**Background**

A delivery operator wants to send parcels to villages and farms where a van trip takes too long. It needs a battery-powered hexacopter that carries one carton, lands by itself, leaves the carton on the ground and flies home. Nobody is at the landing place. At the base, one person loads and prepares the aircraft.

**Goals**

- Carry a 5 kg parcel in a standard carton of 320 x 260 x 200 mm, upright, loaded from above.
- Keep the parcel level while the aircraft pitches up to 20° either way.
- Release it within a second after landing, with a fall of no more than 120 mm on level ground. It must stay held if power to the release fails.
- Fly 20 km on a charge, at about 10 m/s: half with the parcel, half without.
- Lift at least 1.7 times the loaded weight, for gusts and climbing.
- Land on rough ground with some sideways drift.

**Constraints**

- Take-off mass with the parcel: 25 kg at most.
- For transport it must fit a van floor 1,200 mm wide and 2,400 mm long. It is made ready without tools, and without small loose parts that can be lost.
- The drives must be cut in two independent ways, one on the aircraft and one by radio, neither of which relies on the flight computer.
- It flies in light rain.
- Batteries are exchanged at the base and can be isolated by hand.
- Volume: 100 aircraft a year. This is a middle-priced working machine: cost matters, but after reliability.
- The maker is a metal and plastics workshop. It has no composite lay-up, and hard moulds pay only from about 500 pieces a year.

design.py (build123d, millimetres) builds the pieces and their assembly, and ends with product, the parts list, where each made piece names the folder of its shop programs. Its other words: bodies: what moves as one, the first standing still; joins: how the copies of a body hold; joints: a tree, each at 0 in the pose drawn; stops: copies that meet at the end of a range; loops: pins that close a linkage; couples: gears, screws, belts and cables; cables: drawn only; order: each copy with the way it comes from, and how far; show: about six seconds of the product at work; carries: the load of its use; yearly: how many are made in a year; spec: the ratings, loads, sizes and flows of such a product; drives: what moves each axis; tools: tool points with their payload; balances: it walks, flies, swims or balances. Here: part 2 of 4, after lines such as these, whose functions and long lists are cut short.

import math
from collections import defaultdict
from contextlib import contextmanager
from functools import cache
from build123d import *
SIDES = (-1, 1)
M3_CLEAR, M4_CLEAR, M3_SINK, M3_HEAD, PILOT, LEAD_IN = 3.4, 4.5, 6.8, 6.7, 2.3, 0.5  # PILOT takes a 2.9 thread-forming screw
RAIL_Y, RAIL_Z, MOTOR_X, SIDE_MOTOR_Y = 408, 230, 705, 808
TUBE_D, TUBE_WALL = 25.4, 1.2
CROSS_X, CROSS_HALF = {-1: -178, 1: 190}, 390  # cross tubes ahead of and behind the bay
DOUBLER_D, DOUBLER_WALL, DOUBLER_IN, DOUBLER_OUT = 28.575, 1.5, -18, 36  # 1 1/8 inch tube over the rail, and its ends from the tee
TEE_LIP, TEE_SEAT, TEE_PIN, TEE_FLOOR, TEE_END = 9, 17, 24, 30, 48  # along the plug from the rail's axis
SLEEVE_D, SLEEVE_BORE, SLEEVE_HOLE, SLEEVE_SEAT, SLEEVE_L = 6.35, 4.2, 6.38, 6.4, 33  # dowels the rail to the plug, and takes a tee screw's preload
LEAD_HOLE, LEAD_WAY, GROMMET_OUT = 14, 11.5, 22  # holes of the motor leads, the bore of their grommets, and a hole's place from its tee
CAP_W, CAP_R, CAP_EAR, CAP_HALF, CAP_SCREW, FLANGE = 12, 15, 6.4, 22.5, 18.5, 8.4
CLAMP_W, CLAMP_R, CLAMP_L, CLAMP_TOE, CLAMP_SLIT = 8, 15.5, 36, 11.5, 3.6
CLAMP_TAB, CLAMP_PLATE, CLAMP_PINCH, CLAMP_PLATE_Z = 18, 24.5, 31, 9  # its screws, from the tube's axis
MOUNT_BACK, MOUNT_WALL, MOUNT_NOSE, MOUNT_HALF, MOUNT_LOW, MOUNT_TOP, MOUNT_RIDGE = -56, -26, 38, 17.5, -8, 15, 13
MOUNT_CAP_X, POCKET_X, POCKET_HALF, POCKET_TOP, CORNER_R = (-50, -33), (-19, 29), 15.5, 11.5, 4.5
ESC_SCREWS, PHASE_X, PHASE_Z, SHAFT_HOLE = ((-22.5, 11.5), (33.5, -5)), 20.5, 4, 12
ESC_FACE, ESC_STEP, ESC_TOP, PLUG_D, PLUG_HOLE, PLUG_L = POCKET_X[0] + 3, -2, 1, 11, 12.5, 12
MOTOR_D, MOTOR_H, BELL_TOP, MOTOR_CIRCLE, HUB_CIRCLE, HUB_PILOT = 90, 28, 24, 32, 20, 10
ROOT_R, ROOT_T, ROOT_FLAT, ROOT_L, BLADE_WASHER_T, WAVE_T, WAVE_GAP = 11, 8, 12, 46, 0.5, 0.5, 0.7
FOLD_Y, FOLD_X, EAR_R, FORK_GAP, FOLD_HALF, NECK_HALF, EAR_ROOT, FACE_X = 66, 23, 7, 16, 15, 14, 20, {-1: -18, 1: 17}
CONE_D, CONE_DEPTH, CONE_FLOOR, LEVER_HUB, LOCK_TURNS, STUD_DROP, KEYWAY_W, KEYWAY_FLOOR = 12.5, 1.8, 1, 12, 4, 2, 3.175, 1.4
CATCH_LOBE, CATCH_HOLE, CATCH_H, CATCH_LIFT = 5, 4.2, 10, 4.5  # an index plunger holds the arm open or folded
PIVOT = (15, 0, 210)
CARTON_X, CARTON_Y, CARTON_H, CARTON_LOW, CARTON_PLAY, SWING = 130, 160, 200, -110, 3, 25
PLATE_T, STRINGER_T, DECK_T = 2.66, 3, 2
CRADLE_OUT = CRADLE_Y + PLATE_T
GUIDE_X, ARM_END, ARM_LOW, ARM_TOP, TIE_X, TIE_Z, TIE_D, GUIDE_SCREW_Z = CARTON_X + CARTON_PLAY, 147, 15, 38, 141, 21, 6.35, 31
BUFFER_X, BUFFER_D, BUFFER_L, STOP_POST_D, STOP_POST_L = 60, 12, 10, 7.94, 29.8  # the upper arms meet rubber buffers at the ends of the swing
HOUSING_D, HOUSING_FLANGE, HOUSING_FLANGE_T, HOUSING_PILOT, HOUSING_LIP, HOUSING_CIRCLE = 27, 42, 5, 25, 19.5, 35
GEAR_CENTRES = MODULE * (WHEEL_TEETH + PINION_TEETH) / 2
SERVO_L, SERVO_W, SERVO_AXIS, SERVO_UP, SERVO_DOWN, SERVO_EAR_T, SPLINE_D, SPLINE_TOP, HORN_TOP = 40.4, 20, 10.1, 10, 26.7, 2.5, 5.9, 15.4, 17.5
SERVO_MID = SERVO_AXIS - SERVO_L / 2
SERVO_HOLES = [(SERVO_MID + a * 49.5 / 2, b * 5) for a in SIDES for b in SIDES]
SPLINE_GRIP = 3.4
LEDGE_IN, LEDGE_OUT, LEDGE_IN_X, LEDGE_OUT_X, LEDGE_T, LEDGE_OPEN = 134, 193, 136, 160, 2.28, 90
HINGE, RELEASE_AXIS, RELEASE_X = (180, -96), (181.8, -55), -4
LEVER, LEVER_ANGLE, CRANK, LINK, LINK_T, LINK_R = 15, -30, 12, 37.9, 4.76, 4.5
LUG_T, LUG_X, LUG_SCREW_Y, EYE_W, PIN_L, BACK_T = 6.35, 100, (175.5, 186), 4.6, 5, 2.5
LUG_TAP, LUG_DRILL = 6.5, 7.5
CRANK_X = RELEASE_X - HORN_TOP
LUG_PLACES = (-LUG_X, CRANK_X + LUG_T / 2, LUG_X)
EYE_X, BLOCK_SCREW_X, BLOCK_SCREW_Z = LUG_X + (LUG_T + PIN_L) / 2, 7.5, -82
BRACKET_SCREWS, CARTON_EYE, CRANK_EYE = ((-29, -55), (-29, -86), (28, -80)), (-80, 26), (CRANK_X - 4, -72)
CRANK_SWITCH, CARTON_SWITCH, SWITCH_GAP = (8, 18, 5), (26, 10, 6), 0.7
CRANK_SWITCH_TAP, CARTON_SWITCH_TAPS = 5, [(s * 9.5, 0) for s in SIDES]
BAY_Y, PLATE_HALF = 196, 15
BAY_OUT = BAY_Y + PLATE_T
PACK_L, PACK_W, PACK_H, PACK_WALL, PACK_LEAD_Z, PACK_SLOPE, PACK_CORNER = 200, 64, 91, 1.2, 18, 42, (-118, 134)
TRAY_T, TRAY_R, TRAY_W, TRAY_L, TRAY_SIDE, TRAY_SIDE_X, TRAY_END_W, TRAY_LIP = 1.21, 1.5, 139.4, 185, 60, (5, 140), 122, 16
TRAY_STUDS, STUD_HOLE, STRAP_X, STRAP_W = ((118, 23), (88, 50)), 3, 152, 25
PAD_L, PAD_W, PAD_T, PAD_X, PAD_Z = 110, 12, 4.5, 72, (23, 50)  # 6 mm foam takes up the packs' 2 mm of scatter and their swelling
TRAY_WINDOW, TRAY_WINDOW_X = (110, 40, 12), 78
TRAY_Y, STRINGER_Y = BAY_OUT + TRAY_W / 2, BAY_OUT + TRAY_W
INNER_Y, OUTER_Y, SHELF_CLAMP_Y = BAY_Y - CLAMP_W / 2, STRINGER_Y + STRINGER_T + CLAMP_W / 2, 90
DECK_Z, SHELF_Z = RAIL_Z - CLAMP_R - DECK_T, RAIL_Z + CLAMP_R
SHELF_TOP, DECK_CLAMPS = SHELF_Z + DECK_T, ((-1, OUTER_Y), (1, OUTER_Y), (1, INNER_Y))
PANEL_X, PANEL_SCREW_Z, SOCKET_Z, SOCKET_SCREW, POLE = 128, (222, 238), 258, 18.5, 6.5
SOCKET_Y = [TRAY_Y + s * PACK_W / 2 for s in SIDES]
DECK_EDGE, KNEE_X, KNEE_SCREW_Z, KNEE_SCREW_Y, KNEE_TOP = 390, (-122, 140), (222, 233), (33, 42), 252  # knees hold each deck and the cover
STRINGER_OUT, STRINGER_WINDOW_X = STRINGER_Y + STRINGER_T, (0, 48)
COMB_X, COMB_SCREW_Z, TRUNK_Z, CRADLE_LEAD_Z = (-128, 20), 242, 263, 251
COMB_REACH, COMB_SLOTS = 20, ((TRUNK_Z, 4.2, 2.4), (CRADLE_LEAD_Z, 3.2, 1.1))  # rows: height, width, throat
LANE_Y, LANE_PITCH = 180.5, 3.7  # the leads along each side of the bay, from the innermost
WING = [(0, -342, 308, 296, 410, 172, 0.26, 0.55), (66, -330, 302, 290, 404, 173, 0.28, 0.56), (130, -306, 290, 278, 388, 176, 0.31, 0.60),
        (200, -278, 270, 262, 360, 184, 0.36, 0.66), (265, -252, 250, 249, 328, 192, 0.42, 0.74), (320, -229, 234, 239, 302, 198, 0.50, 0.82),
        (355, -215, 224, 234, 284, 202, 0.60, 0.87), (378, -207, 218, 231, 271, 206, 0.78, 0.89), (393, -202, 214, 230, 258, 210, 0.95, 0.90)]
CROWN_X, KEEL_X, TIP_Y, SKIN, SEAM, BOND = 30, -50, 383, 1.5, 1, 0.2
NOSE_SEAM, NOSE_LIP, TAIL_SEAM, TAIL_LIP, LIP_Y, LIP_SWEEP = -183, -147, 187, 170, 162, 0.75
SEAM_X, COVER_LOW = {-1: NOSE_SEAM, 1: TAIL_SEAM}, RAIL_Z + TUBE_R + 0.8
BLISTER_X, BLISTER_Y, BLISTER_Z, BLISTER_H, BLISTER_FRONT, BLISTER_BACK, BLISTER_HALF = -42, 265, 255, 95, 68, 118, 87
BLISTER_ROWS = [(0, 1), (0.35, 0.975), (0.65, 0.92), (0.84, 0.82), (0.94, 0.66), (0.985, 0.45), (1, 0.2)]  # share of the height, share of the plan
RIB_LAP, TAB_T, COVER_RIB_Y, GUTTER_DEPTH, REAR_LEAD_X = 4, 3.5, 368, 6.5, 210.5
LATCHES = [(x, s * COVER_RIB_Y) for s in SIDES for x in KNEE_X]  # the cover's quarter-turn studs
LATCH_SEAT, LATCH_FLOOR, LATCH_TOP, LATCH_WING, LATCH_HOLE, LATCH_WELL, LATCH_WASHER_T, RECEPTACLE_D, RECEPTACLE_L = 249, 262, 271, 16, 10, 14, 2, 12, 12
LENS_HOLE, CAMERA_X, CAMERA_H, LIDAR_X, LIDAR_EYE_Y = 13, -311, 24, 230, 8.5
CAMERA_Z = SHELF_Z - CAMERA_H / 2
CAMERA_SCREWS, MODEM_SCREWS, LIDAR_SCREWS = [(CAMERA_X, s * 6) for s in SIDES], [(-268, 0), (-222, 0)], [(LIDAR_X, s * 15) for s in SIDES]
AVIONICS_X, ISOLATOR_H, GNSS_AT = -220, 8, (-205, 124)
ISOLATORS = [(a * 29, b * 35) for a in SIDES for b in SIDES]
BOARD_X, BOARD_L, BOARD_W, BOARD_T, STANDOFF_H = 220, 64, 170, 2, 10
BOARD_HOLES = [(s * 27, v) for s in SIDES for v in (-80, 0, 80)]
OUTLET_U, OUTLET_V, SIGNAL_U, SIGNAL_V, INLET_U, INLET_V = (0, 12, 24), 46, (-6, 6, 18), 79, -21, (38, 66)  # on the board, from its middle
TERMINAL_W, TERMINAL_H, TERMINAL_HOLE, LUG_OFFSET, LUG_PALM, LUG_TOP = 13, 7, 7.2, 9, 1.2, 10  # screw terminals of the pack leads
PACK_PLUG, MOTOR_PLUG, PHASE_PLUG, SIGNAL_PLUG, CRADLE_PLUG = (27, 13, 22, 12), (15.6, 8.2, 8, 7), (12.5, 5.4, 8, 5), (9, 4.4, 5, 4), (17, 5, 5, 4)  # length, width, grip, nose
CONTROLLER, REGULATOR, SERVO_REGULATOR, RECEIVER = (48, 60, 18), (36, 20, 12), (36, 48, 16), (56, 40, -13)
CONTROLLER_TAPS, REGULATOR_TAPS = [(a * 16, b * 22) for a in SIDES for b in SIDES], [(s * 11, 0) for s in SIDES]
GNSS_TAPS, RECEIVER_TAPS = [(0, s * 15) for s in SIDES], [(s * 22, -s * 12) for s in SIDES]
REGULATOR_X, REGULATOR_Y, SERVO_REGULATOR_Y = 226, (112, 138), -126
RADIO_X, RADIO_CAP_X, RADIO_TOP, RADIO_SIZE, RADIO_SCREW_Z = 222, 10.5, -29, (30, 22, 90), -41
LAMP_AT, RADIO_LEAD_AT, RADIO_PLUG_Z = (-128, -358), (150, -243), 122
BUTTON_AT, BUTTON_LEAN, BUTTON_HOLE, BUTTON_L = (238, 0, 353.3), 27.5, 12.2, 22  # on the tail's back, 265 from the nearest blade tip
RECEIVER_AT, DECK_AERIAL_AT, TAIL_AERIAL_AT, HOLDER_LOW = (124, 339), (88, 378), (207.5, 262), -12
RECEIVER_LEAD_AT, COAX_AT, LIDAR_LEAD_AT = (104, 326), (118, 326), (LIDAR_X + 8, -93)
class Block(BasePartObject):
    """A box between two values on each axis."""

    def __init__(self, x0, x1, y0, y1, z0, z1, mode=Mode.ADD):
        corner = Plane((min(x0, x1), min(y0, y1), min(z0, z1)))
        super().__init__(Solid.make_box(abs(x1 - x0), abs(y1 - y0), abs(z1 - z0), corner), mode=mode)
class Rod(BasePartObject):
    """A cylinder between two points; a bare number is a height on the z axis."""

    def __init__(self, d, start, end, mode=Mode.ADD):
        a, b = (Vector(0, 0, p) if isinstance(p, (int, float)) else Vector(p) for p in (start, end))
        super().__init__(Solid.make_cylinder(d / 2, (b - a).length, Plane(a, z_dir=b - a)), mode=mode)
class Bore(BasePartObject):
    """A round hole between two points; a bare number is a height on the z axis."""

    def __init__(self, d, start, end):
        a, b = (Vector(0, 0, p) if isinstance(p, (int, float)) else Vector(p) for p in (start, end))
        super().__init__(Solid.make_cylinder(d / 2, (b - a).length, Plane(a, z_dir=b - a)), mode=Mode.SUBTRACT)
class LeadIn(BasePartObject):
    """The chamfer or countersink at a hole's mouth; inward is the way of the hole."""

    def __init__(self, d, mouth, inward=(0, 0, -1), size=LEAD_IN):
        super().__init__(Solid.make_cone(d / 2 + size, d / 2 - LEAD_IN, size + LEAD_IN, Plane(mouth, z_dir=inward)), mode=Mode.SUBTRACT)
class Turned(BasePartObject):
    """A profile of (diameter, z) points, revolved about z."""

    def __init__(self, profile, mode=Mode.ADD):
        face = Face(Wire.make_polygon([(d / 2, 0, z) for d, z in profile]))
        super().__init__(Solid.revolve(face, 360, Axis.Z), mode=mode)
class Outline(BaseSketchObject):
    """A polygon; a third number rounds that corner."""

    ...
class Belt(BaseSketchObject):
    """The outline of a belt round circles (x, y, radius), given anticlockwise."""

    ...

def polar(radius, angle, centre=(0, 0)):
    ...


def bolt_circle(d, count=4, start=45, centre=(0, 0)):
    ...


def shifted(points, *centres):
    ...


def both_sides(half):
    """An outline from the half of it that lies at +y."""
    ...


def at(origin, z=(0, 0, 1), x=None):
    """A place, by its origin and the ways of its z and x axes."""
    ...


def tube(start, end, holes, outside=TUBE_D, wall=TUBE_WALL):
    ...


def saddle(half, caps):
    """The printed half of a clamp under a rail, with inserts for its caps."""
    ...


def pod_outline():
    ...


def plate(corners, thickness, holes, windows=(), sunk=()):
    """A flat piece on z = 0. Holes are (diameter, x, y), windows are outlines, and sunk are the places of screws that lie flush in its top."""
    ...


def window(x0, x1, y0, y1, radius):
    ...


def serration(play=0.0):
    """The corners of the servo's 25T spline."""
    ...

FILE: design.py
# ---------------------------------------------------------------- release

def crank_angle(ledge, side):
    """The crank's direction in the (y, z) plane with the ledge so far open; side picks the way that the knee bends."""
    pin = polar(LEVER, LEVER_ANGLE + ledge, HINGE)
    reach = math.dist(pin, RELEASE_AXIS)
    toward = math.atan2(pin[1] - RELEASE_AXIS[1], pin[0] - RELEASE_AXIS[0])
    return math.degrees(toward + side * math.acos((CRANK ** 2 + reach ** 2 - LINK ** 2) / (2 * CRANK * reach)))


CRANK_SHUT = crank_angle(0, -1)  # 7 degrees past dead centre, so the carton presses the crank on its stop
CRANK_TURN = round(crank_angle(LEDGE_OPEN, 1) - CRANK_SHUT)
CRANK_PIN, LEVER_PIN = polar(CRANK, CRANK_SHUT, RELEASE_AXIS), polar(LEVER, LEVER_ANGLE, HINGE)
HORN_HALF = 4
SWITCH_SEAT = CRANK_PIN[0] - LINK_R - SWITCH_GAP - CRANK_SWITCH[2]  # the crank switch looks at the steel link's eye


def make_ledge():
    corners = [(-LEDGE_IN_X, LEDGE_IN, 4), (LEDGE_IN_X, LEDGE_IN, 4), (LEDGE_OUT_X, LEDGE_OUT, 3), (-LEDGE_OUT_X, LEDGE_OUT, 3)]
    near, far = LEDGE_IN + 7, CARTON_Y + 2
    truss = [[(3, near), (34, near), (48, far), (3, far)], [(43, near), (90, near), (76, far), (57, far)], [(99, near), (129, near), (137, far), (85, far)]]
    windows = [[(s * x, y, 2.5) for x, y in bay] for bay in truss for s in SIDES]
    return plate(corners, LEDGE_T, [(M3_CLEAR, x, y) for x in LUG_PLACES for y in LUG_SCREW_Y], windows)


LEVER_EYE, HINGE_EYE = (*LEVER_PIN, 4.5), (*HINGE, 5.5)


def lug_outline(*eyes):
    with BuildSketch() as outline:
        Belt([(CRADLE_OUT + 3, CARTON_LOW + 1, 1), (LEDGE_OUT - 1, CARTON_LOW + 1, 1), *eyes])
    return outline.sketch


def ledge_lug(*eyes):
    with BuildPart() as part:
        extrude(lug_outline(*eyes), LUG_T / 2, both=True)
        with Locations([eye[:2] for eye in eyes]):
            Bore(3, -LUG_T, LUG_T)
        for y in LUG_SCREW_Y:
            Bore(3, (y, CARTON_LOW, 0), (y, CARTON_LOW + LUG_TAP, 0))
            Bore(2.5, (y, CARTON_LOW, 0), (y, CARTON_LOW + LUG_DRILL, 0))
    return part.part


def make_ledge_lug():
    """In the middle of a ledge; it takes the link."""
    return ledge_lug(LEVER_EYE, HINGE_EYE)


def make_hinge_lug():
    """Two carry a ledge on its hinge pins. They stay within its edge, and so pass the battery tray when a loaded cradle swings."""
    return ledge_lug(HINGE_EYE)


def link_outline():
    with BuildSketch() as outline:
        Belt([(0, 0, LINK_R), (LINK, 0, LINK_R)])
    return outline.sketch


def make_link():
    with BuildPart() as link:
        extrude(link_outline(), LINK_T)
        with Locations((0, 0), (LINK, 0)):
            Bore(4.1, 0, LINK_T)
    return link.part


def make_hinge_block():
    with BuildPart() as block:
        with BuildSketch(Plane.YZ):
            Belt([(CRADLE_OUT, HINGE[1] - 6, 0), (*HINGE, 5.5), (CRADLE_OUT + 8, BLOCK_SCREW_Z + 5, 0), (CRADLE_OUT, BLOCK_SCREW_Z + 5, 0)])
        extrude(amount=EYE_W / 2, both=True)
        Block(-12, 12, CRADLE_OUT, CRADLE_OUT + 8, BLOCK_SCREW_Z - 5, BLOCK_SCREW_Z + 5)
        Bore(4.35, (-EYE_W, *HINGE), (EYE_W, *HINGE))
        for s in SIDES:
            Bore(PILOT, (s * BLOCK_SCREW_X, CRADLE_OUT, BLOCK_SCREW_Z), (s * BLOCK_SCREW_X, CRADLE_OUT + 8, BLOCK_SCREW_Z))
    return block.part


def make_servo_bracket():
    """Two posts for a release servo's ears, the stop of its crank, and the seat of the crank's switch."""
    y, z = RELEASE_AXIS
    stop = polar(HORN_HALF + 2.52, CRANK_SHUT - 90, polar(CRANK - 2, CRANK_SHUT, RELEASE_AXIS))
    with BuildPart() as bracket:
        with BuildSketch(Plane.XZ.offset(-CRADLE_OUT)):
            Outline(window(-34, 33, z - 39, z + 19, 5))
        extrude(amount=-BACK_T)
        for s in SIDES:
            Block(RELEASE_X, RELEASE_X + 10, CRADLE_OUT, y + SERVO_W / 2 - 1, z + SERVO_MID + s * (SERVO_L / 2 + 0.4), z + SERVO_MID + s * 28.5)
        with BuildSketch(Plane.YZ.offset(CRANK_X + 0.3)):
            Belt([(CRADLE_OUT + 1, stop[1] + 4, 0), (CRADLE_OUT + 1, stop[1] - 4, 0), (*stop, 2.5)])
        extrude(amount=5)
        (across, up), (wide, long, _) = CRANK_EYE, CRANK_SWITCH
        Block(across - wide / 2 - 1.8, CRANK_X + 2, CRADLE_OUT, SWITCH_SEAT + 1.5, up - long / 2, up + long / 2)
        Block(across - wide / 2 - 0.2, CRANK_X + 0.3, SWITCH_SEAT, y, up - long / 2, up + long / 2, mode=Mode.SUBTRACT)
        Bore(M3_CLEAR, (across, CRADLE_OUT, up - CRANK_SWITCH_TAP), (across, y, up - CRANK_SWITCH_TAP))
        for x, height in BRACKET_SCREWS:
            Rod(8, (x, CRADLE_OUT, height), (x, CRADLE_OUT + 7, height))
            Bore(PILOT, (x, CRADLE_OUT, height), (x, CRADLE_OUT + 7, height))
        for along, across in SERVO_HOLES:
            Bore(PILOT, (RELEASE_X, y + across, z + along), (RELEASE_X + 10, y + across, z + along))
    return bracket.part


# ---------------------------------------------------------------- bay sides, trays, decks and shelves

def pack_point(along, up):
    """(x, z) of a point measured along a sloping pack and up from its tray."""
    return polar(up, PACK_SLOPE + 90, polar(along, PACK_SLOPE, PACK_CORNER))


PLATE_ENDS = [x - end * (CLAMP_PLATE - 5.5) for end, x in CROSS_X.items()]
PLATE_SCREWS = [(x - end * CLAMP_PLATE, RAIL_Z + s * CLAMP_PLATE_Z) for end, x in CROSS_X.items() for s in SIDES]
SIDE_HOLES = ([(4 if z > RAIL_Z else M3_CLEAR, x, z) for x, z in PLATE_SCREWS]  # the upper ones allow for the closing of a clamp's jaws
              + [(M3_CLEAR, *p) for p in [pack_point(*p) for p in TRAY_STUDS] + [(PANEL_X, z) for z in PANEL_SCREW_Z]])
LEVEL_SERVO_X = PIVOT[0] + GEAR_CENTRES
BUFFER_AT = polar(ARM_LOW - BUFFER_D / 2, 90 - SWING, polar(BUFFER_X, -SWING))
STOP_POSTS = [(PIVOT[0] + s * BUFFER_AT[0], PIVOT[2] + BUFFER_AT[1]) for s in SIDES]


def make_bay_plate():
    """Carries a pivot's housing, the cradle's stops and a tray."""
    (front, back), low, top, (x, _, z) = PLATE_ENDS, RAIL_Z - PLATE_HALF, RAIL_Z + PLATE_HALF, PIVOT
    corners = [(front, low, 3), (-80, low, 20), (x - 66, z - 26, 12), (x + 80, z - 26, 12), (118, low, 15), (back, low, 3), (back, top, 3),
               (x + 50, top + 12, 60), (x - 70, top + 12, 60), (front, top, 3)]
    holes = [(HOUSING_PILOT, x, z)] + [(M3_CLEAR, *p) for p in bolt_circle(HOUSING_CIRCLE, centre=(x, z)) + [(LEVEL_SERVO_X - a, z + b) for a, b in SERVO_HOLES]]
    holes += [(M3_CLEAR, comb, COMB_SCREW_Z) for comb in COMB_X] + [(M4_CLEAR, *p) for p in STOP_POSTS]
    middle, long, wide = LEVEL_SERVO_X - SERVO_MID, SERVO_L / 2 + 0.4, SERVO_W / 2 + 0.4
    return plate(corners, PLATE_T, SIDE_HOLES + holes, [window(middle - long, middle + long, z - wide, z + wide, 1.8)])


def make_stop_post():
    """Stands on a bay plate, and carries a buffer."""
    with BuildPart() as post:
        Rod(STOP_POST_D, 0, STOP_POST_L)
        Bore(4, 0, 9)
        Bore(3.3, 0, 12)
    return post.part


def make_cable_comb():
    """On a bay plate (y = 0). The leads snap through a throat into each slot, which holds them clear of the cradle."""
    inner, low, top = LANE_Y - BAY_Y, CRADLE_LEAD_Z - 3, TRUNK_Z + 4
    with BuildPart() as comb:
        with BuildSketch(Plane.YZ):
            Outline([(0, COMB_SCREW_Z - 4), (0, top, 2), (-COMB_REACH, top, 1), (-COMB_REACH, low, 1), (-8, low, 2), (-8, COMB_SCREW_Z - 4, 2)])
            for z, width, throat in COMB_SLOTS:
                with Locations((0, z)):
                    Belt([(inner + 3 * LANE_PITCH, 0, width / 2), (inner, 0, width / 2)], mode=Mode.SUBTRACT)
                    Outline(both_sides([(inner, throat / 2), (2 - COMB_REACH, throat / 2), (-COMB_REACH, width / 2)]), mode=Mode.SUBTRACT)
        extrude(amount=3.5, both=True)
        Bore(PILOT, (0, 0, COMB_SCREW_Z), (0, -8, COMB_SCREW_Z))
    return comb.part


def make_stringer():
    """Carries the tray's outer wall."""
    holes = SIDE_HOLES + [(M3_CLEAR, x, z) for x in KNEE_X for z in KNEE_SCREW_Z]
    return plate(window(*PLATE_ENDS, RAIL_Z - PLATE_HALF, RAIL_Z + PLATE_HALF, 3), STRINGER_T, holes, [window(x - 14, x + 14, RAIL_Z - 7, RAIL_Z + 7, 5) for x in STRINGER_WINDOW_X])


def make_deck_knee():
    """On a stringer's outer face (y = 0). Its boss holds the receptacle of a cover stud, and the front motor's lead lies behind it."""
    floor, top, reach, boss = DECK_Z + DECK_T, KNEE_SCREW_Z[1] + 4.5, KNEE_SCREW_Y[1] + 4.5, COVER_RIB_Y - STRINGER_OUT
    with BuildPart() as knee:
        with BuildSketch(Plane.YZ):
            Outline([(0, floor), (reach, floor), (reach, floor + 9, 2), (boss + 5, top), (0, top)])
        extrude(amount=4, both=True)
        with Locations((0, boss)):
            Rod(RECEPTACLE_D + 5, LATCH_SEAT - RECEPTACLE_L - 4, KNEE_TOP)
            Bore(RECEPTACLE_D, LATCH_SEAT - RECEPTACLE_L, KNEE_TOP)
        for y, z in zip(KNEE_SCREW_Y, KNEE_SCREW_Z):
            Bore(PILOT, (0, y, floor), (0, y, floor + 8.5))
            Bore(PILOT, (0, 0, z), (0, 8, z))
    return knee.part


def make_battery_tray():
    """x runs up the slope. The packs slide under the lip of the end wall."""
    t, r, half, top = TRAY_T, TRAY_R, TRAY_W / 2, PACK_H + PAD_T
    with BuildPart() as tray:
        Block(r, TRAY_L, t + r - half, half - t - r, -t, 0)
        with BuildSketch(Plane.YZ.offset(TRAY_SIDE_X[0])):
            Outline([(-half, TRAY_SIDE), (-half, -t, r + t), (half, -t, r + t), (half, TRAY_SIDE), (half - t, TRAY_SIDE), (half - t, 0, r), (t - half, 0, r), (t - half, TRAY_SIDE)])
        extrude(amount=TRAY_SIDE_X[1] - TRAY_SIDE_X[0])
        with BuildSketch(Plane.XZ):
            Outline([(TRAY_LIP, -t), (TRAY_LIP, 0), (0, 0, r), (0, top, r), (TRAY_LIP, top), (TRAY_LIP, top + t), (-t, top + t, r + t), (-t, -t, r + t)])
        extrude(amount=TRAY_END_W / 2, both=True)
        with BuildSketch():
            with Locations([(TRAY_WINDOW_X, s * PACK_W / 2) for s in SIDES]):
                RectangleRounded(*TRAY_WINDOW)
        extrude(amount=-t, mode=Mode.SUBTRACT)
        for x, z in TRAY_STUDS:
            Bore(STUD_HOLE, (x, -half, z), (x, half, z))
    return tray.part


def plug_panel(side):
    """Stands across a side bay, with the two packs' sockets and a window for the motor cables."""
    inner, outer, low, top = side * BAY_OUT, side * STRINGER_Y, RAIL_Z - PLATE_HALF + 1, SOCKET_Z + 12
    with BuildPart() as panel:
        with BuildSketch(Plane.YZ.offset(PANEL_X)):
            Outline([(inner, low), (outer, low), (outer, top, 16), (inner, top, 16)])
            Outline(window(side * (BAY_OUT + 10), side * (STRINGER_Y - 12), low + 4, RAIL_Z + 15, 5), mode=Mode.SUBTRACT)
            with Locations([(side * y, SOCKET_Z) for y in SOCKET_Y]):
                Rectangle(PACK_PLUG[0] + 1.4, PACK_PLUG[1] + 1.4, mode=Mode.SUBTRACT)
                with Locations((-SOCKET_SCREW, 0), (SOCKET_SCREW, 0)):
                    Circle(PILOT / 2, mode=Mode.SUBTRACT)
        extrude(amount=3.5, both=True)
        for z in PANEL_SCREW_Z:
            Bore(PILOT, (PANEL_X, inner, z), (PANEL_X, inner + side * 8, z))
            Bore(PILOT, (PANEL_X, outer, z), (PANEL_X, outer - side * 8, z))
    return panel.part


def make_plug_panel_left():
    return plug_panel(-1)


def make_plug_panel_right():
    return plug_panel(1)


def deck(side, fittings):
    """The dark floor between bay and rail, open under the packs."""
    front, back, edge, inner = NOSE_SEAM + SEAM, TAIL_SEAM - SEAM, STRINGER_Y + 1.1, INNER_Y - 7
    corners = [(front, DECK_EDGE, 3), (back, DECK_EDGE, 3), (back, inner, 3), (142, inner, 8), (80, 264, 150), (-6, edge, 50), (front, edge, 3)]
    holes = [(d, CROSS_X[end] - end * u, y) for end, y in DECK_CLAMPS for d, u in ((M3_CLEAR, CLAMP_TAB), (6.5, CLAMP_PINCH))]
    holes += [(M3_CLEAR, x, STRINGER_OUT + y) for x in KNEE_X for y in KNEE_SCREW_Y]
    return plate([(x, side * y, r) for x, y, r in corners], DECK_T, [(d, x, side * y) for d, x, y in holes] + fittings)


def make_deck_left():
    return deck(-1, [(5.5, *LAMP_AT), (5.5, *RADIO_LEAD_AT)])


def make_deck_right():
    return deck(1, [(5.5, *DECK_AERIAL_AT), (14, *RECEIVER_LEAD_AT), (7, *COAX_AT)] + [(M3_CLEAR, *p) for p in shifted(RECEIVER_TAPS, RECEIVER_AT)])


GNSS_PLACES = [(GNSS_AT[0], s * GNSS_AT[1]) for s in SIDES]
GNSS_SCREWS, REGULATOR_SCREWS = shifted(GNSS_TAPS, *GNSS_PLACES), shifted(REGULATOR_TAPS, *((REGULATOR_X, y) for y in (*REGULATOR_Y, SERVO_REGULATOR_Y)))


def shelf_screws(end):
    return [(CROSS_X[end] + end * u, s * SHELF_CLAMP_Y) for u in (CLAMP_TAB, CLAMP_PINCH) for s in SIDES]


def make_front_shelf():
    holes = shelf_screws(-1) + CAMERA_SCREWS + MODEM_SCREWS + GNSS_SCREWS + shifted(ISOLATORS, (AVIONICS_X, 0))
    corners = both_sides([(-176, 152, 8), (-232, 152, 15), (-278, 15, 10), (CAMERA_X - 8, 15, 4)])
    return plate(corners, DECK_T, [(M3_CLEAR, *p) for p in holes], [window(-240, -200, s * 50, s * 76, 6) for s in SIDES])


def make_rear_shelf():
    holes = shelf_screws(1) + LIDAR_SCREWS + REGULATOR_SCREWS + shifted(BOARD_HOLES, (BOARD_X, 0))
    return plate(window(180, 256, -155, 155, 10), DECK_T, [(M3_CLEAR, *p) for p in holes] + [(9, *LIDAR_LEAD_AT)])


def make_avionics_deck():
    return plate(window(-35, 35, -41, 41, 6), DECK_T, [(M3_CLEAR, *p) for p in ISOLATORS + CONTROLLER_TAPS])


def make_power_board():
    holes = [(3.2, *p) for p in BOARD_HOLES]
    holes += [(4.5, u, s * OUTLET_V + pin * 3.6) for u in OUTLET_U for s in SIDES for pin in SIDES]  # pins of the XT60 sockets
    holes += [(TERMINAL_HOLE, INLET_U, s * v) for s in SIDES for v in INLET_V]
    return plate(window(-BOARD_L / 2, BOARD_L / 2, -BOARD_W / 2, BOARD_W / 2, 3), BOARD_T, holes)


def make_radio_bracket():
    long, wide, _ = RADIO_SIZE
    with BuildPart() as bracket:
        with Locations((RADIO_CAP_X, 0, 0)):
            add(saddle(CAP_W / 2, (0,)))
        Block(-long / 2, RADIO_CAP_X + CAP_W / 2, -8, 8, -14.8, RADIO_TOP)
        with BuildSketch(Plane.XZ):
            Outline(window(-long / 2 - 9, long / 2 + 9, RADIO_TOP - 24, RADIO_TOP + 3, 7))
        extrude(amount=wide / 2 + 2.5, both=True)
        Block(-long / 2 - 0.2, long / 2 + 0.2, -wide / 2 - 0.2, wide / 2 + 0.2, RADIO_TOP, RADIO_TOP - 30, mode=Mode.SUBTRACT)
        Bore(M3_CLEAR, (-long, 0, RADIO_SCREW_Z), (long, 0, RADIO_SCREW_Z))
    return bracket.part


def make_aerial_holder():
    """On the rear cross tube, inside the tail."""
    x = TAIL_AERIAL_AT[0] - CROSS_X[1]
    with BuildPart() as holder:
        Rod(2 * CLAMP_R, (0, -6, 0), (0, 6, 0))
        Block(0, x + 6, -6, 6, HOLDER_LOW, 0)
        Bore(TUBE_D + 0.3, (0, -6, 0), (0, 6, 0))
        Bore(6, (x, 0, HOLDER_LOW), (x, 0, CLAMP_R))
    return holder.part


# ---------------------------------------------------------------- shell

def aerofoil(y, lead, trail, trail_z, top, bottom, blunt, full):
    """Points round one station of the wing, from its leading edge over the crown and back along the belly."""
    def quarter(edge, crest, rise, run):
        a, d = Vector(edge[0], y, edge[1]), Vector(crest[0], y, crest[1])
        b, c = a + Vector(0, 0, rise * (d.Z - a.Z)), d + Vector(run * (a.X - d.X), 0, 0)
        return [a * (1 - t) ** 3 + b * (3 * t * (1 - t) ** 2) + c * (3 * t * t * (1 - t)) + d * t ** 3 for t in (k / 7 for k in range(8))]
    nose, tail, crown, keel = (lead, RAIL_Z), (trail, trail_z), (CROWN_X, top), (KEEL_X, bottom)
    return (quarter(nose, crown, blunt, max(blunt, 0.45))[:-1] + quarter(tail, crown, blunt, max(blunt, 0.45))[:0:-1]
            + quarter(tail, keel, full, full)[:-1] + quarter(nose, keel, full, full)[:0:-1])


def even(rows, count, distance):
    """Rows at even steps, on curves that pass through the given ones and never overshoot them."""
    steps = [distance(a, b) for a, b in zip(rows, rows[1:])]
    rates = [[(v - u) / h for u, v in zip(a, b)] for a, b, h in zip(rows, rows[1:], steps)]
    slopes = [rates[0], *([2 * p * q / (p + q) if p * q > 0 else 0 for p, q in zip(a, b)] for a, b in zip(rates, rates[1:])), rates[-1]]
    out = []
    for i in range(count):
        s, k = i * sum(steps) / (count - 1), 0
        while k < len(steps) - 1 and s > steps[k]:
            s, k = s - steps[k], k + 1
        t, h = s / steps[k], steps[k]
        out.append([(1 + 2 * t) * (1 - t) ** 2 * a + t * (1 - t) ** 2 * h * p + t * t * (3 - 2 * t) * b + t * t * (t - 1) * h * q
                    for a, b, p, q in zip(rows[k], rows[k + 1], slopes[k], slopes[k + 1])])
    return out


def closed_curve(points):
    """A smooth ring through the points, in two halves."""
    half, ring = len(points) // 2, [*points, *points[:2]]
    way = lambda i: (ring[i + 1] - points[i - 1]) / 2
    return Wire([Edge.make_spline(ring[i:i + half + 1], [way(i), way(i + half)], parameters=list(range(half + 1)), scale=False) for i in (0, half)])


@cache
def wing(inset=0.0):
    """The whole body as one solid, or what lies so far inside its skin."""
    rows = [(-y, *rest) for y, *rest in WING[:0:-1]] + WING
    rings = [aerofoil(*row) for row in even(rows, 31, lambda a, b: math.hypot(b[0] - a[0], b[4] - a[4]))]
    sections = []
    for k, ring in enumerate(rings):
        before, after, points = rings[max(k - 1, 0)], rings[min(k + 1, len(rings) - 1)], []
        for i, point in enumerate(ring):
            along, across = ring[(i + 1) % len(ring)] - ring[i - 1], after[i] - before[i]
            inward = Vector(along.Z, 0, -along.X).normalized()
            points.append(point + inward * (inset * math.hypot(1, across.dot(inward) / across.Y)))
        sections.append(closed_curve(points))
    return Solid.make_loft(sections)


@cache
def blister(side, inset=0.0):
    """The fairing over the raised end of a pair of packs."""
    sections = []
    for rise, size in even(BLISTER_ROWS, 12, math.dist):
        front, back, half = ((v - inset) * size for v in (BLISTER_FRONT, BLISTER_BACK, BLISTER_HALF))
        rim = [(-front, 0), (-0.93 * front, 0.58 * half), (-0.55 * front, 0.93 * half), (0, half), (0.48 * back, 0.88 * half), (0.87 * back, 0.52 * half), (back, 0)]
        rim += [(x, -y) for x, y in rim[-2:0:-1]]
        sections.append(closed_curve([Vector(BLISTER_X + x, side * BLISTER_Y + y, BLISTER_Z + rise * (BLISTER_H - inset)) for x, y in rim]))
    return Solid.make_loft(sections)


def chin_outline(sign, seam, lip):
    """Seen from below: the nose's or tail's lower skin, with its lip toward the carton."""
    far, wide = sign * 400, TIP_Y + 20
    with BuildSketch() as outline:
        Outline([(far, -wide), (seam, -wide), (seam, -LIP_Y, LIP_SWEEP * abs(seam - lip)), (lip, -LIP_Y, 3), (lip, LIP_Y, 3), (seam, LIP_Y, LIP_SWEEP * abs(seam - lip)), (seam, wide), (far, wide)])
    return outline.sketch


def fairing(sign, seam, lip):
    with BuildPart() as part:
        add(wing())
        Block(sign * 400, lip, -TIP_Y, TIP_Y, 0, 500, mode=Mode.INTERSECT)
        add(wing(SKIN), mode=Mode.SUBTRACT)
        extrude(chin_outline(sign, seam, lip), amount=500, dir=(0, 0, 1), mode=Mode.INTERSECT)
        Block(seam, 0, -TIP_Y, TIP_Y, RAIL_Z, 500, mode=Mode.SUBTRACT)
    return part.part


def make_nose():
    with BuildPart() as nose:
        add(fairing(-1, NOSE_SEAM, NOSE_LIP))
        Bore(LENS_HOLE, (-400, 0, CAMERA_Z), (-300, 0, CAMERA_Z))  # the pilot's camera looks out here
    return nose.part


BUTTON_PLACE = Pos(BUTTON_AT) * Rot(0, BUTTON_LEAN, 0)


def make_tail():
    with BuildPart() as tail:
        add(fairing(1, TAIL_SEAM, TAIL_LIP))
        for y in (-LIDAR_EYE_Y, LIDAR_EYE_Y):
            Bore(LENS_HOLE, (LIDAR_X, y, 150), (LIDAR_X, y, 260))
        Bore(10, (*TAIL_AERIAL_AT, 150), (*TAIL_AERIAL_AT, RAIL_Z))
        with Locations(BUTTON_PLACE):
            Bore(BUTTON_HOLE, -5, 5)
    return tail.part


def crown(inset=0.0):
    """The wing's top with both blisters, ending in a drafted wall beside each rail."""
    with BuildPart() as part:
        add(wing(inset))
        with BuildSketch(Plane.XY.offset(COVER_LOW - 8)):
            Rectangle(2 * TAIL_SEAM + 16, 2 * (TIP_Y + 0.4 - inset))
        extrude(amount=200, taper=3, mode=Mode.INTERSECT)
        fillet([e for e in part.edges() if e.length > 300 and abs(e.center().Y) > TIP_Y - 10 and e.center().Z > COVER_LOW], 5 - inset)
        add([blister(side, inset) for side in SIDES])
    return part.part


def make_cover():
    with BuildPart() as cover:
        add(crown())
        Block(NOSE_SEAM + SEAM, TAIL_SEAM - SEAM, -RAIL_Y, RAIL_Y, COVER_LOW, 500, mode=Mode.INTERSECT)
        add(crown(SKIN), mode=Mode.SUBTRACT)
        with Locations(LATCHES):
            Bore(LATCH_HOLE, LATCH_FLOOR, LATCH_TOP + 10)
    return cover.part


RIB_WINDOW = {-1: [(-176, 252), (-232, 252, 3), (-176, 295)], 1: [(180, 252), (256, 252, 8), (243, 288, 20), (180, 326)]}


def tab_seat(end, y):
    """A rib's lower tab lies under the deck, or straight under a clamp that the deck doesn't reach."""
    return DECK_Z + DECK_T * ((end, abs(y)) not in DECK_CLAMPS)

def shell_rib(end, y):
    """Bonded into nose or tail. It slides over a plate clamp, and a tab is screwed to each jaw."""
    seam, half, inner = SEAM_X[end] - end * 0.5, CLAMP_W / 2 + 1, abs(y) == INNER_Y
    seat, screw = tab_seat(end, y), CROSS_X[end] - end * CLAMP_TAB
    with BuildPart() as rib:
        add(wing(SKIN + BOND))
        Block(SEAM_X[end] - end * RIB_LAP, end * 400, y - half, y + half, 0, 500, mode=Mode.INTERSECT)
        Block(seam, 0, y - half, y + half, 0, RAIL_Z, mode=Mode.SUBTRACT)
        with BuildSketch(Plane.XZ.offset(-y)):
            Belt([(CROSS_X[end], RAIL_Z, CLAMP_R + 0.3), (0, RAIL_Z, CLAMP_R + 0.3)])
            if inner:
                Outline(RIB_WINDOW[end])
            elif end > 0:
                Belt([(CROSS_X[end], RAIL_Z, 6), (REAR_LEAD_X, RAIL_Z, 5)])
        extrude(amount=10, both=True, mode=Mode.SUBTRACT)
        for low, wide in ((seat - TAB_T, half), (SHELF_Z, half - 1.2)):
            with BuildSketch(Plane.XY.offset(low)):
                Outline([(seam, y - wide), (screw - end * 5, y - wide, wide - 1), (screw - end * 5, y + wide, wide - 1), (seam, y + wide)])
            extrude(amount=TAB_T)
            Bore(M3_CLEAR, (screw, y, low), (screw, y, low + TAB_T))
    return rib.part


def make_nose_rib_inner_left():
    return shell_rib(-1, -INNER_Y)


def make_nose_rib_inner_right():
    return shell_rib(-1, INNER_Y)


def make_nose_rib_outer_left():
    return shell_rib(-1, -OUTER_Y)


def make_nose_rib_outer_right():
    return shell_rib(-1, OUTER_Y)


def make_tail_rib_inner_left():
    return shell_rib(1, -INNER_Y)


def make_tail_rib_inner_right():
    return shell_rib(1, INNER_Y)


def make_tail_rib_outer_left():
    return shell_rib(1, -OUTER_Y)


def make_tail_rib_outer_right():
    return shell_rib(1, OUTER_Y)


def cover_rib(side):
    """Bonded under the cover's tip. Its posts find the knees, and the skin shuts a stud's flange into the well of each."""
    y = side * COVER_RIB_Y
    with BuildPart() as rib:
        Block(*KNEE_X, y - 3, y + 3, 258, 400)
        with Locations([(x, y) for x in KNEE_X]):
            Turned([(0, LATCH_SEAT + 0.4), (RECEPTACLE_D - 1.6, LATCH_SEAT + 0.4), (RECEPTACLE_D - 0.5, KNEE_TOP - 1.6), (RECEPTACLE_D - 0.5, KNEE_TOP),
                    (LATCH_WELL + 4, KNEE_TOP), (LATCH_WELL + 4, 400), (0, 400)])
            Bore(LATCH_WELL, LATCH_FLOOR, 400)
            Bore(5.3, LATCH_SEAT, LATCH_FLOOR)
            Block(-1.3, 1.3, -4.3, 4.3, LATCH_SEAT, LATCH_FLOOR, mode=Mode.SUBTRACT)  # passes the stud's cross pin
        add(wing(SKIN + BOND), mode=Mode.INTERSECT)
    return rib.part


def make_cover_rib_left():
    return cover_rib(-1)


def make_cover_rib_right():
    return cover_rib(1)


def gutter(end):
    """Bonded under nose or tail. It lies under the cover's seam, and leads rain past the avionics to the open side bays."""
    x, half = SEAM_X[end], INNER_Y - 8
    with BuildPart() as channel:
        for start, stop, depth in ((12, 4, 0), (4, -5, GUTTER_DEPTH - 2), (-5, -6.5, 1)):  # bonding land, floor, lip
            with BuildPart():
                add(Pos(0, 0, -depth) * wing(SKIN + BOND))
                Block(x + end * start, x + end * stop, -half, half, 270, 500, mode=Mode.INTERSECT)
        add(Pos(0, 0, -GUTTER_DEPTH) * wing(SKIN + BOND), mode=Mode.SUBTRACT)
    return channel.part


def make_nose_gutter():
    return gutter(-1)


def make_tail_gutter():
    return gutter(1)


# ---------------------------------------------------------------- bought units

MOTOR_BEARING_Z = (1, 14)


def make_motor_base():
    with BuildPart() as base:
        Turned([(21, 0), (MOTOR_D - 8, 0), (MOTOR_D - 2, 3), (42, 3), (42, 8), (28, 8), (28, 19), (21, 19), (21, 14), (18, 14), (18, 6), (21, 6)])
        with Locations(bolt_circle(66, 10, 18)):
            Bore(9, 0, 3)
        with Locations(bolt_circle(MOTOR_CIRCLE)):
            Bore(4, 0, 6.5)
        Bore(12, (PHASE_X, 0, 0), (PHASE_X, 0, 8))
    return base.part


def make_motor_stator():
    """24 wound teeth"""
    with BuildPart() as stator:
        Turned([(28, 8), (54, 8), (54, 18), (48, 18), (48, 11), (28, 11)])
        with PolarLocations(0, 24):
            Block(26.5, 39.5, -1.8, 1.8, 8, 18)
            Block(28, 38.5, -3.3, 3.3, 5.5, 20.5)
            Block(39.2, 40.3, -4.3, 4.3, 8, 18)
    return stator.part


def make_motor_bearing():
    """6801, 12 x 21 x 5"""
    with BuildPart() as bearing:
        Turned([(12.04, 0), (21, 0), (21, 5), (19, 5), (19, 4.6), (14, 4.6), (14, 5), (12.04, 5)])
    return bearing.part


def make_motor_bell():
    """With its shaft and 28 magnets."""
    with BuildPart() as bell:
        Turned([(0, 0.5), (12, 0.5), (12, 19.1), (15, 19.1), (15, 19.5), (29, 19.5), (29, 21.5), (86.4, 21.5), (86.4, 4), (MOTOR_D, 4), (MOTOR_D, BELL_TOP - 2), (MOTOR_D - 4, BELL_TOP),
                (29, BELL_TOP), (29, MOTOR_H), (HUB_PILOT - 0.04, MOTOR_H), (HUB_PILOT - 0.04, MOTOR_H + 2.5), (HUB_PILOT - 1, MOTOR_H + 3), (0, MOTOR_H + 3)])
        with PolarLocations(0, 28):
            Block(41, 43.5, -3.8, 3.8, 8, 18)
        with Locations(bolt_circle(70, 8, 22.5)):
            Bore(8, 21, BELL_TOP)
        with Locations(bolt_circle(HUB_CIRCLE)):
            Bore(3, MOTOR_H - 8, MOTOR_H)
    return bell.part


def plug_nose(d, barb):
    """Round, with a flat that keys it and a ring that latches it; it points to -z."""
    with BuildPart() as nose:
        Turned([(0, 0), (d, 0), (d, -4), (barb, -4), (barb, -4.5), (d, -6), (d, -7), (0, -7)])
        Block(-d, d, d / 2 - 1, d, 0, -7, mode=Mode.SUBTRACT)
    return nose.part


DRIVE_PLUG, PHASE_SOCKET = at((ESC_FACE, 0, 0), (-1, 0, 0)), at((ESC_STEP, 0, PHASE_Z), (1, 0, 0))


def make_drive_plug():
    """Small enough for every grommet and bush, so a finished lead is drawn in by this end."""
    with BuildPart() as part:
        Turned([(0, 0), (PLUG_D, 0), (PLUG_D, PLUG_L - 4), (9, PLUG_L), (0, PLUG_L)])
        add(plug_nose(8.96, 9.8))
    return part.part


def make_speed_controller():
    """Potted, on a finned lid that closes the pod."""
    socket = plug_nose(9, 9.9)
    with BuildPart() as controller:
        with BuildSketch(Plane.XY.offset(MOUNT_LOW)):
            Outline(pod_outline())
        extrude(amount=-2)
        Block(ESC_FACE, POCKET_X[1] - 2, 2 - POCKET_HALF, POCKET_HALF - 2, MOUNT_LOW, ESC_TOP)
        Block(ESC_FACE, ESC_STEP, -7.5, 7.5, 0, PHASE_Z + 3.5)
        add(sockets(PHASE_PLUG, [PHASE_SOCKET]), mode=Mode.SUBTRACT)
        with Locations(DRIVE_PLUG):
            add(socket, mode=Mode.SUBTRACT)
        with GridLocations(0, 4, 1, 7):
            Block(POCKET_X[0] + 2, POCKET_X[1] - 2, -0.7, 0.7, MOUNT_LOW - 2, MOUNT_LOW - 6)
        with Locations(*ESC_SCREWS):
            Bore(M3_CLEAR, MOUNT_LOW, MOUNT_LOW - 2)
    return controller.part


def make_servo_case():
    with BuildPart() as case:
        with BuildSketch(Plane.XY.offset(-SERVO_DOWN)):
            with Locations((SERVO_MID, 0)):
                RectangleRounded(SERVO_L, SERVO_W, 1)
        extrude(amount=SERVO_UP + SERVO_DOWN)
        with BuildSketch():
            with Locations((SERVO_MID, 0)):
                RectangleRounded(54.5, SERVO_W, 1.6)
            with Locations(SERVO_HOLES):
                Circle(M3_CLEAR / 2, mode=Mode.SUBTRACT)  # the bore of the ear's eyelet
        extrude(amount=SERVO_EAR_T)
        Rod(13, SERVO_UP, SERVO_UP + 1.6)
        Rod(10, (-8, 0, SERVO_UP), (-8, 0, SERVO_UP + 1.6))
        Bore(8.1, 4, SPLINE_TOP)
    return case.part


def make_servo_output():
    with BuildPart() as output:
        Rod(8, 4, SPLINE_TOP - SPLINE_GRIP)
        with BuildSketch(Plane.XY.offset(SPLINE_TOP)):
            Outline(serration())
        extrude(amount=-SPLINE_GRIP)
        Bore(3, SPLINE_TOP - 6, SPLINE_TOP)
    return output.part


def make_servo_horn():
    """Its screw lies flush, because the link passes over it."""
    with BuildPart() as horn:
        with BuildSketch(Plane.XY.offset(HORN_TOP)):
            Belt([(0, 0, HORN_HALF), (CRANK, 0, HORN_HALF)])
            Circle(5.5)
        extrude(amount=-5)
        Bore(SPLINE_D, 0, SPLINE_TOP)
        Bore(M3_CLEAR, 0, HORN_TOP)
        LeadIn(M3_CLEAR, (0, 0, HORN_TOP), size=(M3_SINK - M3_CLEAR) / 2)
        Bore(3, (CRANK, 0, 0), (CRANK, 0, HORN_TOP))
    return horn.part


def make_angle_sensor_case():
    with BuildPart() as case:
        Turned([(15.1, 0), (HOUSING_FLANGE, 0), (HOUSING_FLANGE, 2), (27, 2), (27, 8), (15.1, 8)])
        with Locations(bolt_circle(HOUSING_CIRCLE)):
            Bore(M3_CLEAR, 0, 2)
    return case.part


def pack_block(inset):
    with BuildPart() as block:
        Block(inset, PACK_L - inset, inset - PACK_W / 2, PACK_W / 2 - inset, inset, PACK_H - inset)
        fillet(block.edges(), 8 - inset)
    return block.part


def make_pack_cells():
    return pack_block(PACK_WALL)


def make_battery_pack():
    """The hard case round the cells."""
    with BuildPart() as pack:
        add(pack_block(0))
        add(make_pack_cells(), mode=Mode.SUBTRACT)
        for y in (-POLE, POLE):
            Bore(6.5, (PACK_L - 2 * PACK_WALL, y, PACK_LEAD_Z), (PACK_L, y, PACK_LEAD_Z))
    return pack.part


def make_battery_strap():
    half = TRAY_W / 2 - TRAY_T - TRAY_R
    with BuildPart() as strap:
        with BuildSketch(Plane.YZ):
            for grow, mode in ((1.5, Mode.ADD), (0, Mode.SUBTRACT)):
                Belt([(-half, -TRAY_T, grow), (half, -TRAY_T, grow), (PACK_W - 8, PACK_H - 8, 8 + grow), (8 - PACK_W, PACK_H - 8, 8 + grow)], mode=mode)
        extrude(amount=STRAP_W)
    return strap.part


def make_pack_socket():
    """Keyed by two cut corners at its minus pole."""
    long, wide, _, _ = PACK_PLUG
    with BuildPart() as socket:
        Block(-long / 2 - 0.5, long / 2 + 0.5, -wide / 2 - 0.5, wide / 2 + 0.5, -18, 0)
        with BuildSketch():
            RectangleRounded(2 * SOCKET_SCREW + 7, wide + 3, 5)
            with Locations((-SOCKET_SCREW, 0), (SOCKET_SCREW, 0)):
                Circle(M3_CLEAR / 2, mode=Mode.SUBTRACT)
        extrude(amount=3)
        add(sockets(PACK_PLUG, [Pos(0, 0, 3)]), mode=Mode.SUBTRACT)
    return socket.part


def keyed(long, wide):
    return both_sides([(-long / 2, wide / 2), (long / 2 - wide / 3, wide / 2), (long / 2, wide / 6)])


def plug(long, wide, grip, nose):
    """A keyed plug; its nose points to -z."""
    with BuildPart() as part:
        with BuildSketch():
            Outline(keyed(long, wide))
        extrude(amount=grip)
        with BuildSketch():
            Outline(keyed(long - 1.96, wide - 1.96))
        extrude(amount=-nose)
    return part.part


def sockets(size, places):
    """The hollows that take plugs of this size."""
    long, wide, _, nose = size
    with BuildPart(mode=Mode.PRIVATE) as hollow:
        with BuildSketch():
            Outline(keyed(long - 2, wide - 2))
        extrude(amount=-nose)
    return [place * hollow.part for place in places]


def make_motor_socket():
    """XT60, upright on the board."""
    with BuildPart() as socket:
        with BuildSketch():
            Outline(keyed(*MOTOR_PLUG[:2]))
        extrude(amount=15)
        add(sockets(MOTOR_PLUG, [Pos(0, 0, 15)]), mode=Mode.SUBTRACT)
    return socket.part


def case(long, wide, high, radius=3, taps=(), ports=()):
    """A closed unit on z = 0, held by M3 screws at taps, with signal sockets at ports; with a negative height it hangs."""
    with BuildPart() as part:
        with BuildSketch():
            RectangleRounded(long, wide, radius)
        extrude(amount=high)
        chamfer(part.edges().group_by(Axis.Z)[-(high > 0)], min(1, radius / 2))
        for x, y in taps:
            Bore(3, (x, y, 0), (x, y, math.copysign(6, high)))
        if ports:
            add(sockets(SIGNAL_PLUG, ports), mode=Mode.SUBTRACT)
    return part.part


# Sockets, in each unit's own coordinates
AVIONICS_TOP = SHELF_TOP + ISOLATOR_H + DECK_T
TRUNK_Y, TRUNK_LANES, CAMERA_PORT_Y, MODEM_PORT_X = [5.5 + 5 * lane for lane in range(5)], {-1: 5, 1: 4}, 10, -8
CONTROLLER_PORTS = [at((x, y, TRUNK_Z - AVIONICS_TOP), (*facing, 0), (0, 0, 1)) for x, y, facing in (
    *((CONTROLLER[0] / 2, s * y, (1, 0)) for s, lanes in TRUNK_LANES.items() for y in TRUNK_Y[:lanes]), (-CONTROLLER[0] / 2, CAMERA_PORT_Y, (-1, 0)),
    *((GNSS_AT[0] - AVIONICS_X, s * CONTROLLER[1] / 2, (0, s)) for s in SIDES), (MODEM_PORT_X, CONTROLLER[1] / 2, (0, 1)))]
CRADLE_PORT_Y, NODE_PORT_Z = {-1: -137, 1: -117}, 259
CRADLE_PORTS = [at((-SERVO_REGULATOR[0] / 2, y - SERVO_REGULATOR_Y, CRADLE_LEAD_Z - SHELF_TOP), (-1, 0, 0)) for y in CRADLE_PORT_Y.values()]
NODE_PORT = at((-SERVO_REGULATOR[0] / 2, 0, NODE_PORT_Z - SHELF_TOP), (-1, 0, 0))
RECEIVER_PLUGS = shifted([(s * 2.4, 0) for s in SIDES], RECEIVER_LEAD_AT)
RECEIVER_PORTS = [at((x - RECEIVER_AT[0], y - RECEIVER_AT[1], 0), x=(0, 1, 0)) for x, y in RECEIVER_PLUGS]
RADIO_PORT = at((0, RADIO_SIZE[1] / 2, RADIO_PLUG_Z - RAIL_Z - RADIO_TOP), (0, 1, 0))


def make_servo_regulator():
    with BuildPart() as regulator:
        add(case(*SERVO_REGULATOR, taps=REGULATOR_TAPS, ports=[NODE_PORT]))
        add(sockets(CRADLE_PLUG, CRADLE_PORTS), mode=Mode.SUBTRACT)
    return regulator.part


def around(points):
    """The middle of some points, and the points as seen from it."""
    middle = [sum(v) / len(points) for v in zip(*points)]
    return middle, [(x - middle[0], y - middle[1]) for x, y in points]


def make_camera():
    with BuildPart() as camera:
        add(case(22, 22, -CAMERA_H, 2, around(CAMERA_SCREWS)[1]))
        Rod(LENS_HOLE - 2, (0, 0, -CAMERA_H / 2), (-29, 0, -CAMERA_H / 2))
    return camera.part


def make_range_finder():
    with BuildPart() as finder:
        add(case(22, 40, -15, 3, around(LIDAR_SCREWS)[1]))
        with Locations([(0, s * LIDAR_EYE_Y) for s in SIDES]):
            Rod(LENS_HOLE - 2, -14, -25)
    return finder.part


def dome(d, high, edge, taps=()):
    with BuildPart() as part:
        Rod(d, 0, high)
        fillet(part.edges().group_by(Axis.Z)[-1], edge)
        for x, y in taps:
            Bore(3, (x, y, 0), (x, y, 6))
    return part.part


def make_radio():
    """With its rod aerial swung forward and down."""
    long, wide, high = RADIO_SIZE
    with BuildPart() as radio:
        add(case(long, wide, -high, ports=[RADIO_PORT]))
        with Locations(Pos(-9, 0, 2 - high) * Rot(0, 219, 0)):
            Turned([(0, -4), (6, -4), (6, 50), (9.5, 70), (9.5, 116), (7, 119), (0, 119)])
        for s in SIDES:
            Bore(3, (s * long / 2, 0, RADIO_SCREW_Z - RADIO_TOP), (s * (long / 2 - 7), 0, RADIO_SCREW_Z - RADIO_TOP))
    return radio.part


def make_aerial():
    """A V dipole on a stalk, with an M5 bulkhead stud."""
    with BuildPart() as aerial:
        Turned([(0, 8), (5, 8), (5, 0), (8, 0), (8, -22), (6.5, -26), (6.5, -77), (0, -77)])
        with Locations([Pos(0, 0, -73) * Rot(0, s * 130, 0) for s in SIDES]):
            Rod(3.5, 0, 58)
    return aerial.part


def make_arming_button():
    return turned([(0, -BUTTON_L), (10, -BUTTON_L), (10, -14), (12, -14), (12, 0), (17, 0), (16, 2), (12, 2), (12, 5), (10, 6), (0, 6)])


def make_carton():
    with BuildPart() as carton:
        Block(-CARTON_X, CARTON_X, -CARTON_Y, CARTON_Y, 0, CARTON_H)
        with BuildSketch():  # the seam of its self-locking bottom
            Belt([(-112, -152, 1), (0, -62, 1)])
            Belt([(0, -62, 1), (10, 60, 1)])
        extrude(amount=2, mode=Mode.SUBTRACT)
    return carton.part


def make_lock_lever():
    with BuildPart() as lever:
        Turned([(0, 0), (10, 0), (10, 3), (14, 3), (12, LEVER_HUB), (0, LEVER_HUB)])
        with BuildSketch(Plane.XZ):
            Belt([(4, 7.2, 3.8), (42, 17, 3)])
        extrude(amount=3.5, both=True)
        Bore(6, 0, LEVER_HUB)
    return lever.part


EAR_T = FOLD_HALF - FORK_GAP / 2


def make_catch_body():
    with BuildPart() as body:
        add(hexagon(2.6, 8, CATCH_H))
        Rod(6, 0.5 - EAR_T, 0)
        Bore(4.04, -EAR_T, CATCH_LIFT)
    return body.part


def make_catch_pin():
    return turned([(0, -EAR_T - 4), (3.2, -EAR_T - 4), (4, -EAR_T - 3.6), (4, 0), (2.5, 0), (2.5, CATCH_H), (8, CATCH_H), (8, CATCH_H + 3), (12, CATCH_H + 5), (11, CATCH_H + 7), (0, CATCH_H + 7)])


def grommet(outside):
    """As it sits in the rail's wall, or in the rail's and the doubler's."""
    bore = TUBE_D - 2 * TUBE_WALL
    with BuildPart() as part:
        Rod(LEAD_HOLE + 3, (0, 4, 0), (0, outside, 0))
        Rod(outside + 3, (-10, 0, 0), (10, 0, 0), mode=Mode.INTERSECT)
        add(tube(-10, 10, [(LEAD_HOLE, 0, (0, 1, 0), False)], outside, (outside - bore) / 2), mode=Mode.SUBTRACT)
        Bore(bore - 2.6, (-10, 0, 0), (10, 0, 0))
        Bore(LEAD_WAY, (0, 0, 0), (0, outside, 0))
    return part.part


def make_saddle_washer():
    with BuildPart() as washer:
        add(ring(6.4, 12.5, -4))
        Bore(DOUBLER_D, (-10, 0, TEE_SEAT - SLEEVE_L), (10, 0, TEE_SEAT - SLEEVE_L))
    return washer.part


def ring(bore, outside, high):
    with BuildPart() as part:
        Turned([(bore, 0), (outside, 0), (outside, high), (bore, high)])
    return part.part


def socket_screw(profile, key, depth):
    with BuildPart() as screw:
        Turned(profile)
        with BuildSketch(Plane.XY.offset(profile[-1][1])):
            RegularPolygon(key / 2, 6, major_radius=False)
        extrude(amount=-depth, mode=Mode.SUBTRACT)
    return screw.part


def cap_screw(d, length):
    """ISO 4762"""
    head, key = {3: (5.5, 2.5), 4: (7, 3)}[d]
    return socket_screw([(0, -length), (d, -length), (d, 0), (head, 0), (head, d), (0, d)], key, 0.55 * d)


def button_screw(d, length):
    """ISO 7380"""
    return socket_screw([(0, -length), (d, -length), (d, 0), (1.9 * d, 0), (1.9 * d, 0.1 * d), (1.55 * d, 0.35 * d), (0.85 * d, 0.55 * d), (0, 0.55 * d)], {3: 2, 4: 2.5, 5: 3}[d], 0.33 * d)


def flush_screw(length):
    """ISO 10642, M3"""
    return socket_screw([(0, -length), (3, -length), (3, -1.85), (M3_HEAD, 0), (0, 0)], 2, 1.2)


def shoulder_screw(d, length, thread, reach, head, high):
    """The shoulder's end is on z = 0."""
    return socket_screw([(0, -reach), (thread, -reach), (thread, 0), (d, 0), (d, length), (head, length), (head, length + high), (0, length + high)], d / 2, high / 2)


def tapping_screw(head):
    top = head[-1][1]
    with BuildPart() as screw:
        Turned([(0, -9.5), (0.6, -9.5), (2.9, -7.2), *head, (0, top)])
        with PolarLocations(0, 2, angular_range=180):
            Block(-1.4, 1.4, -0.35, 0.35, top - 1.3, top, mode=Mode.SUBTRACT)
    return screw.part


def make_cover_stud():
    """From the top of its receptacle; locked, its cross pin and its finger wing lie along x. The wing passes the cover's hole."""
    flange, top = LATCH_FLOOR + LATCH_WASHER_T - LATCH_SEAT, LATCH_TOP - LATCH_SEAT
    with BuildPart() as stud:
        Turned([(0, -8), (3, -8), (5, -6), (5, flange), (LATCH_WELL - 0.5, flange), (LATCH_WELL - 0.5, flange + 1.5), (LATCH_HOLE - 1, flange + 1.5), (LATCH_HOLE - 1, top + LATCH_WING - 1),
                (LATCH_HOLE - 3, top + LATCH_WING), (0, top + LATCH_WING)])
        Rod(2, (-4, 0, -4), (4, 0, -4))
        for s in SIDES:
            Block(-5, 5, s * 1.5, s * 5, top, top + LATCH_WING + 1, mode=Mode.SUBTRACT)
    return stud.part


def make_receptacle():
    """The cross pin drops through the slot, and turns under the roof as far as a wall."""
    with BuildPart() as receptacle:
        Rod(RECEPTACLE_D + 0.06, -RECEPTACLE_L, 0)
        Bore(5.4, -9, 0)
        Block(-1.5, 1.5, -4.4, 4.4, -3, 0, mode=Mode.SUBTRACT)
        with BuildSketch(Plane.XY.offset(-3)):
            Circle(4.6)
            with PolarLocations(0, 2):
                Outline([(-1, 1), (-1, 5), (-5, 5), (-5, 1)], mode=Mode.SUBTRACT)
        extrude(amount=-6, mode=Mode.SUBTRACT)
    return receptacle.part


def hexagon(d, flats, high):
    """A nut or a standoff."""
    with BuildPart() as part:
        with BuildSketch():
            RegularPolygon(flats / 2, 6, major_radius=False)
            Circle(d / 2, mode=Mode.SUBTRACT)
        extrude(amount=high)
    return part.part


def turned(profile):
    with BuildPart() as part:
        Turned(profile)
    return part.part


def spring_pin(d, length):
    """ISO 8752, as it sits in its drilled hole; free, it is 10 % larger."""
    with BuildPart() as pin:
        Turned([(0.6 * d, 0), (0.8 * d, 0), (d, 0.2 * d), (d, length - 0.2 * d), (0.8 * d, length), (0.6 * d, length)])
        Block(-0.06 * d, 0.06 * d, -d, 0, 0, length, mode=Mode.SUBTRACT)
    return pin.part


def make_wave_washer():
    """One wave, drawn 0.2 higher than its gap; it presses the blade's root with about 130 N, which holds a folded blade against its weight."""
    rise = WAVE_GAP + 0.2 - WAVE_T
    with BuildPart() as washer:
        with BuildSketch(Plane.XZ):
            with BuildLine():
                arcs = [ThreePointArc((-9.1, z), (0, z + rise), (9.1, z)) for z in (-0.1, WAVE_T - 0.1)]
                for t in (0, 1):
                    Line(arcs[0] @ t, arcs[1] @ t)
            make_face()
        extrude(amount=10, both=True)
        Turned([(6.4, -1), (18, -1), (18, 2), (6.4, 2)], mode=Mode.INTERSECT)
    return washer.part


def make_power_terminal():
    """Its spigot is soldered into the board."""
    half = TERMINAL_W / 2
    with BuildPart() as terminal:
        Block(-half, half, -half, half, 0, TERMINAL_H)
        Rod(TERMINAL_HOLE - 0.2, -BOARD_T, 0)
        Bore(5, -BOARD_T, TERMINAL_H)
    return terminal.part
